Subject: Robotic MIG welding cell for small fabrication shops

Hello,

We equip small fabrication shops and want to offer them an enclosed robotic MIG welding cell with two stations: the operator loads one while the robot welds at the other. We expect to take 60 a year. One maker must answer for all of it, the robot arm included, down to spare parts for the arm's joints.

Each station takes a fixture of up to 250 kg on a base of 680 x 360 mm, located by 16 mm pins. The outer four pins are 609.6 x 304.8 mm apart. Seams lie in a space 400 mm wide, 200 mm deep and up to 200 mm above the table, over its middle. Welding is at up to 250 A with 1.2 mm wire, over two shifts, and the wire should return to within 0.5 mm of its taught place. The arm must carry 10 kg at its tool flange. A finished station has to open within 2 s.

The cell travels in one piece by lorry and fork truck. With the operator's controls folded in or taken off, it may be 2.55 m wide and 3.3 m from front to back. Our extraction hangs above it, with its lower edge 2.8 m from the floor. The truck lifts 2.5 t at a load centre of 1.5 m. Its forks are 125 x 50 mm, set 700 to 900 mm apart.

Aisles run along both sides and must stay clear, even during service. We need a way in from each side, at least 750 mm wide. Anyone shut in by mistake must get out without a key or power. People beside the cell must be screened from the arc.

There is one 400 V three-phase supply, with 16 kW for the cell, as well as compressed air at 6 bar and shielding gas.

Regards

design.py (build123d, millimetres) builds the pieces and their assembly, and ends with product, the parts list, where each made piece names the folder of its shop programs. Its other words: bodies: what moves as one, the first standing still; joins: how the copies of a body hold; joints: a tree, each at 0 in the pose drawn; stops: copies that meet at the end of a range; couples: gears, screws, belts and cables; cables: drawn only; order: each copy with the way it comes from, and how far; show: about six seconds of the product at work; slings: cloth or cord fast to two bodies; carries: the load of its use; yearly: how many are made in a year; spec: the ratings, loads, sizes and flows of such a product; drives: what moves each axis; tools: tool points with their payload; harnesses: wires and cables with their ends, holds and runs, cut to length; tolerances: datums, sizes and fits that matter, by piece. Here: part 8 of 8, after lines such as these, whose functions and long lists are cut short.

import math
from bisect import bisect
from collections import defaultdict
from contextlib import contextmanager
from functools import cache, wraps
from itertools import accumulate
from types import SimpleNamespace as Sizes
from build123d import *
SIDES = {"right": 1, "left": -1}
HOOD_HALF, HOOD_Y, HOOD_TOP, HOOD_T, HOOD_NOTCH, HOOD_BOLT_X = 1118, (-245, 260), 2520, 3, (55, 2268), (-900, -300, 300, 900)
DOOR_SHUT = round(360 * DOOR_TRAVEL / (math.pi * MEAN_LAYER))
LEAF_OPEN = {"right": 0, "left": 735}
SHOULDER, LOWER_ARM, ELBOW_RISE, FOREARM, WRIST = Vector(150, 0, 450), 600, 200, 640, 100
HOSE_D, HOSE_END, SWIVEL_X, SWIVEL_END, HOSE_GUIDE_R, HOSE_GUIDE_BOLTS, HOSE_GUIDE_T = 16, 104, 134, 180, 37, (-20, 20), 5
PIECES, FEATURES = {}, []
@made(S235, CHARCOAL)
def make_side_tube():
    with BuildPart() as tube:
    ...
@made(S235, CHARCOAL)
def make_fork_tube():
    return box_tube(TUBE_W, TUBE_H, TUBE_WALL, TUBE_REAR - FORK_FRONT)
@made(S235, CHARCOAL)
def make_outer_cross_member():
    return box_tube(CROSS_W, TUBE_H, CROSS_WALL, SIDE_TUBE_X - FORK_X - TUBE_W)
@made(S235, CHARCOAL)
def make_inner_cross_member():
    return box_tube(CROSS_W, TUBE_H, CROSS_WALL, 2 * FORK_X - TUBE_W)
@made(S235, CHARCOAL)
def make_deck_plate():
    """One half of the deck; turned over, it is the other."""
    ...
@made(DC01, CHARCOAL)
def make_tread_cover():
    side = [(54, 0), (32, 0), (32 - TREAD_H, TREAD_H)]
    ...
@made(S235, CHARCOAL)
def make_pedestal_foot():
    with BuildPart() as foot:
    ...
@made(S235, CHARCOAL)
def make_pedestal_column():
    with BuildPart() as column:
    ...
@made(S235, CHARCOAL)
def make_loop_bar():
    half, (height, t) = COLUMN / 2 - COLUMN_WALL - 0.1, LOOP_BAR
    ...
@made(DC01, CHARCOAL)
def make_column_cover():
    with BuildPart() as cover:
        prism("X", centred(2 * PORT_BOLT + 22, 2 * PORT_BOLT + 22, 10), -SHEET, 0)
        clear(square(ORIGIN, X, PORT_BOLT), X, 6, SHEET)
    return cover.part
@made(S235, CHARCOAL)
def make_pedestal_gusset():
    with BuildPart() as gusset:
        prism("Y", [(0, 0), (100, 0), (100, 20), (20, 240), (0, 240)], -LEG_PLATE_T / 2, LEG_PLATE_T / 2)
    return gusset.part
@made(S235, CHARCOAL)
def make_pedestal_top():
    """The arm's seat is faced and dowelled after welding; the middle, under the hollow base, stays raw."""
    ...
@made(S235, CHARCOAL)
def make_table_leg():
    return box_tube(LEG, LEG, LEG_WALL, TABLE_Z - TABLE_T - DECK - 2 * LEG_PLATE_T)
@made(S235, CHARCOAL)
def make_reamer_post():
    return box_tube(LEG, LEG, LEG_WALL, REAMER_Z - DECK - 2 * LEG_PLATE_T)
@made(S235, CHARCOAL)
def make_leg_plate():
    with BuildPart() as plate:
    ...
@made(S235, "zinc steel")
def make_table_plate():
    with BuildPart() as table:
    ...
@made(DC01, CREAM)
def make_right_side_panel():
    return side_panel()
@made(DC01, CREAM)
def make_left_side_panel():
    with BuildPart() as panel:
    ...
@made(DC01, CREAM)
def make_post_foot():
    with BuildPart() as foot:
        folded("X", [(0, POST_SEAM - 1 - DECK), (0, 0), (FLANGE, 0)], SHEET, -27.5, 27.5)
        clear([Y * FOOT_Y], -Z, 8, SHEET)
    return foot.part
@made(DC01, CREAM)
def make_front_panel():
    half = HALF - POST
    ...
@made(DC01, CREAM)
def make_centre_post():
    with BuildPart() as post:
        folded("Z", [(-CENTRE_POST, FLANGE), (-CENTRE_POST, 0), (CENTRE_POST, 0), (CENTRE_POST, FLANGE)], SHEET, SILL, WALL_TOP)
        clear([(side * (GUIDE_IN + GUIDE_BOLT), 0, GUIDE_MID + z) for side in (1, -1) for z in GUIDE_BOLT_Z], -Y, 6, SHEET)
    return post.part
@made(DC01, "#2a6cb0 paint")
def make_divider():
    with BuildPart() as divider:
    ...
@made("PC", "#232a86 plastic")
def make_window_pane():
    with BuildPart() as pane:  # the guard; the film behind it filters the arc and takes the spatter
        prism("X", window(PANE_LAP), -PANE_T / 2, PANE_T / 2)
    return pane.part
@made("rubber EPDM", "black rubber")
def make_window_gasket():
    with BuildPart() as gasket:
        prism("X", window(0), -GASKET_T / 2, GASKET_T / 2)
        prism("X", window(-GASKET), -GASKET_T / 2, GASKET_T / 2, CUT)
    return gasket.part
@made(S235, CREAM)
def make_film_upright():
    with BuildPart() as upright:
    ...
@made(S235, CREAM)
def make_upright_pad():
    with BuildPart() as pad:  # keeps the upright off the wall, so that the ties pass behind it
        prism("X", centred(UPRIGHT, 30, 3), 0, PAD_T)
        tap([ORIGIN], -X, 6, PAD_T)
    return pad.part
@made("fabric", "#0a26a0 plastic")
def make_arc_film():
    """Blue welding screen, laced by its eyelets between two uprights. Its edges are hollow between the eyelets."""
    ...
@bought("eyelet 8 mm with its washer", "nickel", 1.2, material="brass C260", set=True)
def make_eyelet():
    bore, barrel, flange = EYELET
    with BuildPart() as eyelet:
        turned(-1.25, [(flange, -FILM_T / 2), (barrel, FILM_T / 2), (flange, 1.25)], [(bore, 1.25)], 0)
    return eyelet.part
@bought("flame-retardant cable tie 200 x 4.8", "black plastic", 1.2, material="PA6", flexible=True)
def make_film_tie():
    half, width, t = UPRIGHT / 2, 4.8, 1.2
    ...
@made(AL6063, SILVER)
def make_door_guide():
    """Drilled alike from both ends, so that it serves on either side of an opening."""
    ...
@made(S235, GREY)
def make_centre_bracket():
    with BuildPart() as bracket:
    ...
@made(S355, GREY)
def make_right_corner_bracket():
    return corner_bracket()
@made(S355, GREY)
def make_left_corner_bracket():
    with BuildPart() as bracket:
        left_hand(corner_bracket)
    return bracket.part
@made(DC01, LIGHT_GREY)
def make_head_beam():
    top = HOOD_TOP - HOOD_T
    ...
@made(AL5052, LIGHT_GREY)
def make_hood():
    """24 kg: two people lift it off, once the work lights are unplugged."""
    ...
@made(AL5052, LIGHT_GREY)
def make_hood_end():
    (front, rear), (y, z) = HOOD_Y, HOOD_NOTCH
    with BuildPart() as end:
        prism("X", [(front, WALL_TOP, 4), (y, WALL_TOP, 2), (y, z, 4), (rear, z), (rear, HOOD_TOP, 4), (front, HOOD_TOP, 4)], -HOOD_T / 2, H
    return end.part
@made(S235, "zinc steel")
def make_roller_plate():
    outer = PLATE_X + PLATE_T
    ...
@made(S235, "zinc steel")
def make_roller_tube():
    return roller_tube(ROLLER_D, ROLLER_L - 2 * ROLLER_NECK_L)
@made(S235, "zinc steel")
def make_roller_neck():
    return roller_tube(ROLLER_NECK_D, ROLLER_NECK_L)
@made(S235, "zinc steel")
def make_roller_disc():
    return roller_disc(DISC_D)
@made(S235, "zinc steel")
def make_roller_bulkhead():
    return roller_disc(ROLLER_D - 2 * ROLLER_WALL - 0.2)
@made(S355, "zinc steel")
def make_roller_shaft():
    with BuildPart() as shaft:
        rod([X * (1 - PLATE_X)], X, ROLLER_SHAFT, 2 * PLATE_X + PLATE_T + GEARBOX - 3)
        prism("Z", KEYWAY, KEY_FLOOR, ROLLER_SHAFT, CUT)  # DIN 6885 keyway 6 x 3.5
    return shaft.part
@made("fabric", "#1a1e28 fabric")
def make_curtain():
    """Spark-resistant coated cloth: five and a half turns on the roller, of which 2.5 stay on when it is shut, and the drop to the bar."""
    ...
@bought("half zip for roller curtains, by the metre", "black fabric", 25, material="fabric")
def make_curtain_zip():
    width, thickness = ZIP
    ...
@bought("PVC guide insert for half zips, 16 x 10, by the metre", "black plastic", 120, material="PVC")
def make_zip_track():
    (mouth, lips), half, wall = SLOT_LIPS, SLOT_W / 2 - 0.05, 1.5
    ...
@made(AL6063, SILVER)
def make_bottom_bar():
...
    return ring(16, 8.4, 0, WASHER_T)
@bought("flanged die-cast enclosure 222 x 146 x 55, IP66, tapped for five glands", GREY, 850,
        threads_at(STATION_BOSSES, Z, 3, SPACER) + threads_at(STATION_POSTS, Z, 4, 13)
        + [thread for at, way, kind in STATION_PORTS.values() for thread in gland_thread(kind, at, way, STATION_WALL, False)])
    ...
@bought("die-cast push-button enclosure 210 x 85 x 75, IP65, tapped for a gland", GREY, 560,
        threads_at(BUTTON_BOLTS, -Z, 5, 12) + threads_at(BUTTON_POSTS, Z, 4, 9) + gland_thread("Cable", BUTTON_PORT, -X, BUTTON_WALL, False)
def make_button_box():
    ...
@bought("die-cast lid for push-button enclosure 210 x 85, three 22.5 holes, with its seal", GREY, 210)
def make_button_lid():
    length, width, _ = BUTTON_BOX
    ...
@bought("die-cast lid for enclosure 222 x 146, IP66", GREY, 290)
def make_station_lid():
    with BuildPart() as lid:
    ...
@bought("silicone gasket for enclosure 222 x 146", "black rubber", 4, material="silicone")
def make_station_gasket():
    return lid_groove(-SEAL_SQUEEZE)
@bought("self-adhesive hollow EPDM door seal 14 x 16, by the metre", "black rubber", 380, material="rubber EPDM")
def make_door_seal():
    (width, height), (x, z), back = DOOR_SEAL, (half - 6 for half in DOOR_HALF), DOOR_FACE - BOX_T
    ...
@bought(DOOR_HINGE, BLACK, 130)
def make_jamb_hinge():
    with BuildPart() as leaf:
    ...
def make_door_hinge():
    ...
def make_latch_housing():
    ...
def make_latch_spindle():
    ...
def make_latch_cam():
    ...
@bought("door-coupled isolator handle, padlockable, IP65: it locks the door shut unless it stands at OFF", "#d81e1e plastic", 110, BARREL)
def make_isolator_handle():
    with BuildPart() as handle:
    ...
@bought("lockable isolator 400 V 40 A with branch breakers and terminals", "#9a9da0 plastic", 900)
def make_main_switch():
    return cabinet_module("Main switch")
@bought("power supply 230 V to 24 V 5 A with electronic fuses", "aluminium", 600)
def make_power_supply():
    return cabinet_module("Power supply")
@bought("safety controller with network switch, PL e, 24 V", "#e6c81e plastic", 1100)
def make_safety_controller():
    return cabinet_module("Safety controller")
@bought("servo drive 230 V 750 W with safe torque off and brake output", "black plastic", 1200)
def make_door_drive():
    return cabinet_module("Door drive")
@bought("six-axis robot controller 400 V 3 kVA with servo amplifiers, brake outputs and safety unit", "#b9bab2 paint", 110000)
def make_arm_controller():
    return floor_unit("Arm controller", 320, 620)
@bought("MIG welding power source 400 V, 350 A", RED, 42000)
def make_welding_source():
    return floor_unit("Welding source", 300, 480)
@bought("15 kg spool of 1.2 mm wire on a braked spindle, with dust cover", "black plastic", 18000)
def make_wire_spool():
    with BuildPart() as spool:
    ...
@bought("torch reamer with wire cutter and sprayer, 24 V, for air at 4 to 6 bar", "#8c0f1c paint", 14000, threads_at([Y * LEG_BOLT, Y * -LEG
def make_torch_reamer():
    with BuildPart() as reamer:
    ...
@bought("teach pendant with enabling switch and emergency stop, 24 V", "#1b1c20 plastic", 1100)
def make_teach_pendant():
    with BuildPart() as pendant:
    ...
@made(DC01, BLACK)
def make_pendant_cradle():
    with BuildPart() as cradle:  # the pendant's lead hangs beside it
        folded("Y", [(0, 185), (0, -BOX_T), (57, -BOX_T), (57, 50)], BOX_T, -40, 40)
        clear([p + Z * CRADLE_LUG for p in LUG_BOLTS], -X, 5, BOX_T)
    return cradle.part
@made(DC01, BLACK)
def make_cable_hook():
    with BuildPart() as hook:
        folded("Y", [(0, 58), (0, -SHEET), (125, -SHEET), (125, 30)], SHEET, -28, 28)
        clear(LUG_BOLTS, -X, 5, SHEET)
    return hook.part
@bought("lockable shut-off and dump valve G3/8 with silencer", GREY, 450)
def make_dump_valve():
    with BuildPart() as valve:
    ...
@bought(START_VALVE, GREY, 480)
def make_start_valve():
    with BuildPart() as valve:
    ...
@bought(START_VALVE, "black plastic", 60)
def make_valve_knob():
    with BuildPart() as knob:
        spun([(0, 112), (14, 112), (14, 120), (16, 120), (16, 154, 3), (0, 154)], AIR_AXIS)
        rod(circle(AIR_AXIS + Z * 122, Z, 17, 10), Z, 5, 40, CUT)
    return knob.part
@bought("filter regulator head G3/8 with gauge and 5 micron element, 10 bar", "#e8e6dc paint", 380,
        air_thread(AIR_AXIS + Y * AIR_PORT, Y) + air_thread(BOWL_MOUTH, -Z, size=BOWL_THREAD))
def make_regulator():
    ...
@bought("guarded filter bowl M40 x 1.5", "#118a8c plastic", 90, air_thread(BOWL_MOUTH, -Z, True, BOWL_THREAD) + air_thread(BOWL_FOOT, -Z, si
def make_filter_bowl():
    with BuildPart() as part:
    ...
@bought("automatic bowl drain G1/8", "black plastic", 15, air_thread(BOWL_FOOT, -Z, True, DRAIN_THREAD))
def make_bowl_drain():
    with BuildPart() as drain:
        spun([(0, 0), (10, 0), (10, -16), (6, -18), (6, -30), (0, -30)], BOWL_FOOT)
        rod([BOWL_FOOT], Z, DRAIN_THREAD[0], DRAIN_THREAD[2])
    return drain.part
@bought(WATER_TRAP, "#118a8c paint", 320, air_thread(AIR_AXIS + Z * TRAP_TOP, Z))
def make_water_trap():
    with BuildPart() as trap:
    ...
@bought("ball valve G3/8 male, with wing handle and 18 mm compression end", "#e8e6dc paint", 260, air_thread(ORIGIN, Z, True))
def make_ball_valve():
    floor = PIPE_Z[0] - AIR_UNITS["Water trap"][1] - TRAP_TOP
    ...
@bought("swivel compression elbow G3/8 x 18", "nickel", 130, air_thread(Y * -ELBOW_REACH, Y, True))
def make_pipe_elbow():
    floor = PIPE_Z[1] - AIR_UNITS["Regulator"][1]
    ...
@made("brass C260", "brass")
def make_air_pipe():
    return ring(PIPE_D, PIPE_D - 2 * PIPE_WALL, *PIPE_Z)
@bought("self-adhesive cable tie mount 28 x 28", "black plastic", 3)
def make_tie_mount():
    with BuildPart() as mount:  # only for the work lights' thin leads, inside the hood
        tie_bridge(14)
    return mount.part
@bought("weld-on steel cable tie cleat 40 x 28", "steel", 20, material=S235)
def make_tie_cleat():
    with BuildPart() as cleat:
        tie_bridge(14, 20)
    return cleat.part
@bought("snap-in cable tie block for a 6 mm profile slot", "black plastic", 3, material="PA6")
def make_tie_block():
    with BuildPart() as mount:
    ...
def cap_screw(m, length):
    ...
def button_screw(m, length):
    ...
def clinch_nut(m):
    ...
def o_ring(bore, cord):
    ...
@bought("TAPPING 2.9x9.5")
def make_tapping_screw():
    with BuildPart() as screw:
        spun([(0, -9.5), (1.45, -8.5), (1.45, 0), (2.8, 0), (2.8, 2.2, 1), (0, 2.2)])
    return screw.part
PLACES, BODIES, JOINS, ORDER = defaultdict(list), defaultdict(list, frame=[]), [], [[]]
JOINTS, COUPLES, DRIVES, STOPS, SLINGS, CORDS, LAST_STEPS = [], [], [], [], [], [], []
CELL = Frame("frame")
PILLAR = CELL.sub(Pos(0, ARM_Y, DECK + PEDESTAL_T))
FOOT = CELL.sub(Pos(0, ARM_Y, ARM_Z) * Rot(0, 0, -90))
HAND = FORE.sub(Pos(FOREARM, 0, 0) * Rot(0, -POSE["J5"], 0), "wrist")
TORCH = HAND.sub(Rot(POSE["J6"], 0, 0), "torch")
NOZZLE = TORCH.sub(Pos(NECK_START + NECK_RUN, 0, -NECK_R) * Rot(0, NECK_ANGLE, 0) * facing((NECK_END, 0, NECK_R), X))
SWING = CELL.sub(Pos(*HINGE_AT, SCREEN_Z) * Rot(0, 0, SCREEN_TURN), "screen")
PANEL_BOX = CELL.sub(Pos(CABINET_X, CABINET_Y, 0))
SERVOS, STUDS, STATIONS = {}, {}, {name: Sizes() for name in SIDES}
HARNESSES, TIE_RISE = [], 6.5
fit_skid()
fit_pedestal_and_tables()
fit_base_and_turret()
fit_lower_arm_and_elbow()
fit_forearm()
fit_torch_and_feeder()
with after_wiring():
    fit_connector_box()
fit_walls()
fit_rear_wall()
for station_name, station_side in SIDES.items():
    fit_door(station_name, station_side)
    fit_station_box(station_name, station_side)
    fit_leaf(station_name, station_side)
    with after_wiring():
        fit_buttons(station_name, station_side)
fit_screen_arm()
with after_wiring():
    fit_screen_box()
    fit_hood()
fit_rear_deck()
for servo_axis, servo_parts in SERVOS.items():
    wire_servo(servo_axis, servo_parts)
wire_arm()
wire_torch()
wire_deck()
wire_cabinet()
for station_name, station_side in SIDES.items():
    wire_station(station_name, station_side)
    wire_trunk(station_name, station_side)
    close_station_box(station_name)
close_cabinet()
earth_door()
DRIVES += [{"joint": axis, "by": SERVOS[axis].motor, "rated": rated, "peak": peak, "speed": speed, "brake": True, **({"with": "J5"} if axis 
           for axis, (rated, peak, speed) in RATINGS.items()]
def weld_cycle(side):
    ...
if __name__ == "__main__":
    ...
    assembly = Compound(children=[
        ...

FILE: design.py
        *[place * make_door_hinge() for place in PLACES["Door hinge"]],  # Door hinge
        *[place * make_latch_housing() for place in PLACES["Latch housing"]],  # Latch housing
        *[place * make_latch_spindle() for place in PLACES["Latch spindle"]],  # Latch spindle
        *[place * make_latch_cam() for place in PLACES["Latch cam"]],  # Latch cam
        *[place * make_filter_mat() for place in PLACES["Filter mat"]],  # Filter mat
        *[place * cap_screw(10, 30) for place in PLACES["Cap screw M10x30"]],  # Cap screw M10x30
        *[place * cap_screw(8, 20) for place in PLACES["Cap screw M8x20"]],  # Cap screw M8x20
        *[place * cap_screw(8, 25) for place in PLACES["Cap screw M8x25"]],  # Cap screw M8x25
        *[place * cap_screw(10, 16) for place in PLACES["Cap screw M10x16"]],  # Cap screw M10x16
        *[place * cap_screw(10, 25) for place in PLACES["Cap screw M10x25"]],  # Cap screw M10x25
        *[place * cap_screw(16, 40) for place in PLACES["Cap screw M16x40"]],  # Cap screw M16x40
        *[place * cap_screw(10, 60) for place in PLACES["Cap screw M10x60"]],  # Cap screw M10x60
        *[place * cap_screw(12, 20) for place in PLACES["Cap screw M12x20"]],  # Cap screw M12x20
        *[place * cap_screw(8, 35) for place in PLACES["Cap screw M8x35"]],  # Cap screw M8x35
        *[place * o_ring(62, 2) for place in PLACES["O ring 62x2"]],  # O ring 62x2
        *[place * cap_screw(4, 20) for place in PLACES["Cap screw M4x20"]],  # Cap screw M4x20
        *[place * cap_screw(4, 40) for place in PLACES["Cap screw M4x40"]],  # Cap screw M4x40
        *[place * cap_screw(6, 20) for place in PLACES["Cap screw M6x20"]],  # Cap screw M6x20
        *[place * cap_screw(6, 25) for place in PLACES["Cap screw M6x25"]],  # Cap screw M6x25
        *[place * cap_screw(8, 40) for place in PLACES["Cap screw M8x40"]],  # Cap screw M8x40
        PLACES["O ring 130x2"][0] * o_ring(130, 2),  # O ring 130x2-1
        *[place * cap_screw(6, 35) for place in PLACES["Cap screw M6x35"]],  # Cap screw M6x35
        *[place * cap_screw(10, 40) for place in PLACES["Cap screw M10x40"]],  # Cap screw M10x40
        *[place * button_screw(4, 10) for place in PLACES["Button screw M4x10"]],  # Button screw M4x10
        PLACES["O ring 108x2"][0] * o_ring(108, 2),  # O ring 108x2-1
        *[place * cap_screw(5, 30) for place in PLACES["Cap screw M5x30"]],  # Cap screw M5x30
        PLACES["O ring 125x1.5"][0] * o_ring(125, 1.5),  # O ring 125x1.5-1
        *[place * button_screw(6, 10) for place in PLACES["Button screw M6x10"]],  # Button screw M6x10
        *[place * cap_screw(4, 18) for place in PLACES["Cap screw M4x18"]],  # Cap screw M4x18
        *[place * cap_screw(4, 25) for place in PLACES["Cap screw M4x25"]],  # Cap screw M4x25
        *[place * cap_screw(4, 30) for place in PLACES["Cap screw M4x30"]],  # Cap screw M4x30
        *[place * cap_screw(4, 16) for place in PLACES["Cap screw M4x16"]],  # Cap screw M4x16
        *[place * cap_screw(4, 10) for place in PLACES["Cap screw M4x10"]],  # Cap screw M4x10
        *[place * o_ring(32, 1.5) for place in PLACES["O ring 32x1.5"]],  # O ring 32x1.5
        *[place * cap_screw(2.5, 10) for place in PLACES["Cap screw M2.5x10"]],  # Cap screw M2.5x10
        *[place * cap_screw(2.5, 25) for place in PLACES["Cap screw M2.5x25"]],  # Cap screw M2.5x25
        *[place * cap_screw(3, 14) for place in PLACES["Cap screw M3x14"]],  # Cap screw M3x14
        *[place * cap_screw(3, 8) for place in PLACES["Cap screw M3x8"]],  # Cap screw M3x8
        *[place * cap_screw(5, 14) for place in PLACES["Cap screw M5x14"]],  # Cap screw M5x14
        *[place * button_screw(4, 8) for place in PLACES["Button screw M4x8"]],  # Button screw M4x8
        *[place * cap_screw(6, 40) for place in PLACES["Cap screw M6x40"]],  # Cap screw M6x40
        *[place * cap_screw(6, 85) for place in PLACES["Cap screw M6x85"]],  # Cap screw M6x85
        *[place * o_ring(15, 1.5) for place in PLACES["O ring 15x1.5"]],  # O ring 15x1.5
        PLACES["O ring 19x1.5"][0] * o_ring(19, 1.5),  # O ring 19x1.5-1
        *[place * cap_screw(6, 16) for place in PLACES["Cap screw M6x16"]],  # Cap screw M6x16
        *[place * cap_screw(8, 16) for place in PLACES["Cap screw M8x16"]],  # Cap screw M8x16
        *[place * cap_screw(5, 20) for place in PLACES["Cap screw M5x20"]],  # Cap screw M5x20
        *[place * clinch_nut(6) for place in PLACES["Clinch nut M6"]],  # Clinch nut M6
        *[place * cap_screw(8, 12) for place in PLACES["Cap screw M8x12"]],  # Cap screw M8x12
        *[place * button_screw(6, 12) for place in PLACES["Button screw M6x12"]],  # Button screw M6x12
        *[place * button_screw(6, 16) for place in PLACES["Button screw M6x16"]],  # Button screw M6x16
        *[place * cap_screw(8, 50) for place in PLACES["Cap screw M8x50"]],  # Cap screw M8x50
        *[place * button_screw(6, 25) for place in PLACES["Button screw M6x25"]],  # Button screw M6x25
        *[place * cap_screw(6, 80) for place in PLACES["Cap screw M6x80"]],  # Cap screw M6x80
        *[place * button_screw(5, 16) for place in PLACES["Button screw M5x16"]],  # Button screw M5x16
        *[place * clinch_nut(5) for place in PLACES["Clinch nut M5"]],  # Clinch nut M5
        *[place * button_screw(5, 8) for place in PLACES["Button screw M5x8"]],  # Button screw M5x8
        *[place * cap_screw(8, 10) for place in PLACES["Cap screw M8x10"]],  # Cap screw M8x10
        *[place * button_screw(5, 10) for place in PLACES["Button screw M5x10"]],  # Button screw M5x10
        PLACES["Cap screw M6x10"][0] * cap_screw(6, 10),  # Cap screw M6x10-1
        *[place * cap_screw(6, 65) for place in PLACES["Cap screw M6x65"]],  # Cap screw M6x65
    ])

product = {
    "name": "Enclosed two-station robotic MIG welding cell",
    "yearly": 60,

    "pieces": PIECES,
    "bodies": BODIES,
    # Glue between metal parts is retaining compound. Seals, grommets, keys and dowels are drawn at their fitted size
    # The arm's cap screws are class 12.9; all its screws, and those of rollers, trolleys and the screen's hinge, are set with threadlocker.
    "joins": JOINS,
    "joints": JOINTS,
    "stops": STOPS,
    "couples": COUPLES,
    "slings": SLINGS,
    # Supply: 400 V, three phases, 40 A, through the main switch and its branch breakers (harness Mains).
    #   PE: cabinet, door, skid and arm base each have their own stud (Earth); each servo's PE core is screwed to its frame, and so bonds its link.
    #     Walls, beam, hood and servos are bonded by their screws, on masked seats.
    #     The screens of the arm's cables are earthed all round at both ends: by the gland in the port plate, and by each servo socket's shell.
    #   400 V 16 A: welding source. It gives 250 A to the feeder and torch (Arm, Torch), back from both tables (Weld return),
    #     and 40 V 4 A to the feeder's motor, with its tacho and gas valve (Arm).
    #   400 V 5 A: arm controller. Its six amplifiers give 200 V, 7 A to J1 and J2, 4.6 A to J3 and 1.4 A to J4 to J6; it feeds the six brakes
    #     (24 V 0.5 A) and encoders (5 V 0.15 A) through Arm connection, Arm and J1 to J6 servo, and the pendant and reamer (24 V).
    #     The battery board gives 3.3 V to pins 11 and 12 of each servo (Arm), which keeps the turn counts with the arm off or unplugged.
    #   230 V 4 A, twice: door drives, to each door's motor, brake and encoder (Trunk).
    #   24 V 5 A: power supply, to the safety controller. That feeds the edge receiver, the screen, key switch, reset button, leaf interlocks, gate boxes
    #     and station boards (Trunk); each board its stop and start buttons, pilot lamp and curtain switch (Buttons), lamp and work light.
    # A stop button cuts all drives on two channels: the arm by Robot stops, the doors by their safe torque off; the arm controller ends the arc
    # (Welder link). In automatic mode an open leaf does the same, and the safety unit keeps the arm out of a station whose curtain is up.
    "cables": CORDS,
    "harnesses": HARNESSES,
    "drives": DRIVES,
    "tools": [{"on": "Tool spindle-1", "at": TORCH.point(WRIST, 0, 0), "payload_kg": 10}],
    # Dowel holes are reamed to size through both pieces at assembly; the ring gear's web is left soft for it.
    "tolerances": {"together": [["Wrist housing", "Wrist cap"], ["Forearm", "Motor plate"]]},
    "carries": [{"on": [station.table], "newtons": 2500} for station in STATIONS.values()],
    "order": ORDER[0] + LAST_STEPS,  # clinch nuts go into the flat blanks and weld studs on before coating
    "show": [
        *weld_cycle(SIDES["right"]),
        {"move": {"left leaf": LEAF_OPEN["left"], "left door": DOOR_SHUT}, "seconds": 0.8},
        *weld_cycle(SIDES["left"]),
        {"move": {"left door": 0, "right door": DOOR_SHUT, "J1": 0}, "seconds": 0.8},
    ],
    # The shielding gas's valve is in the wire feeder. Its bore is the width of the ring round the liner, 26 mm2 at the least
    "spec": {"size": [None, None, HOOD_TOP], "grams": 1900000, "volts": 400, "watts": 16000,
             "flows": [{"of": "gas", "bar": 0.1, "in": HAND.point(HOSE_END + 3, 3, 0), "out": NOZZLE.point(6, 0, 59), "bore": 1}]},
}
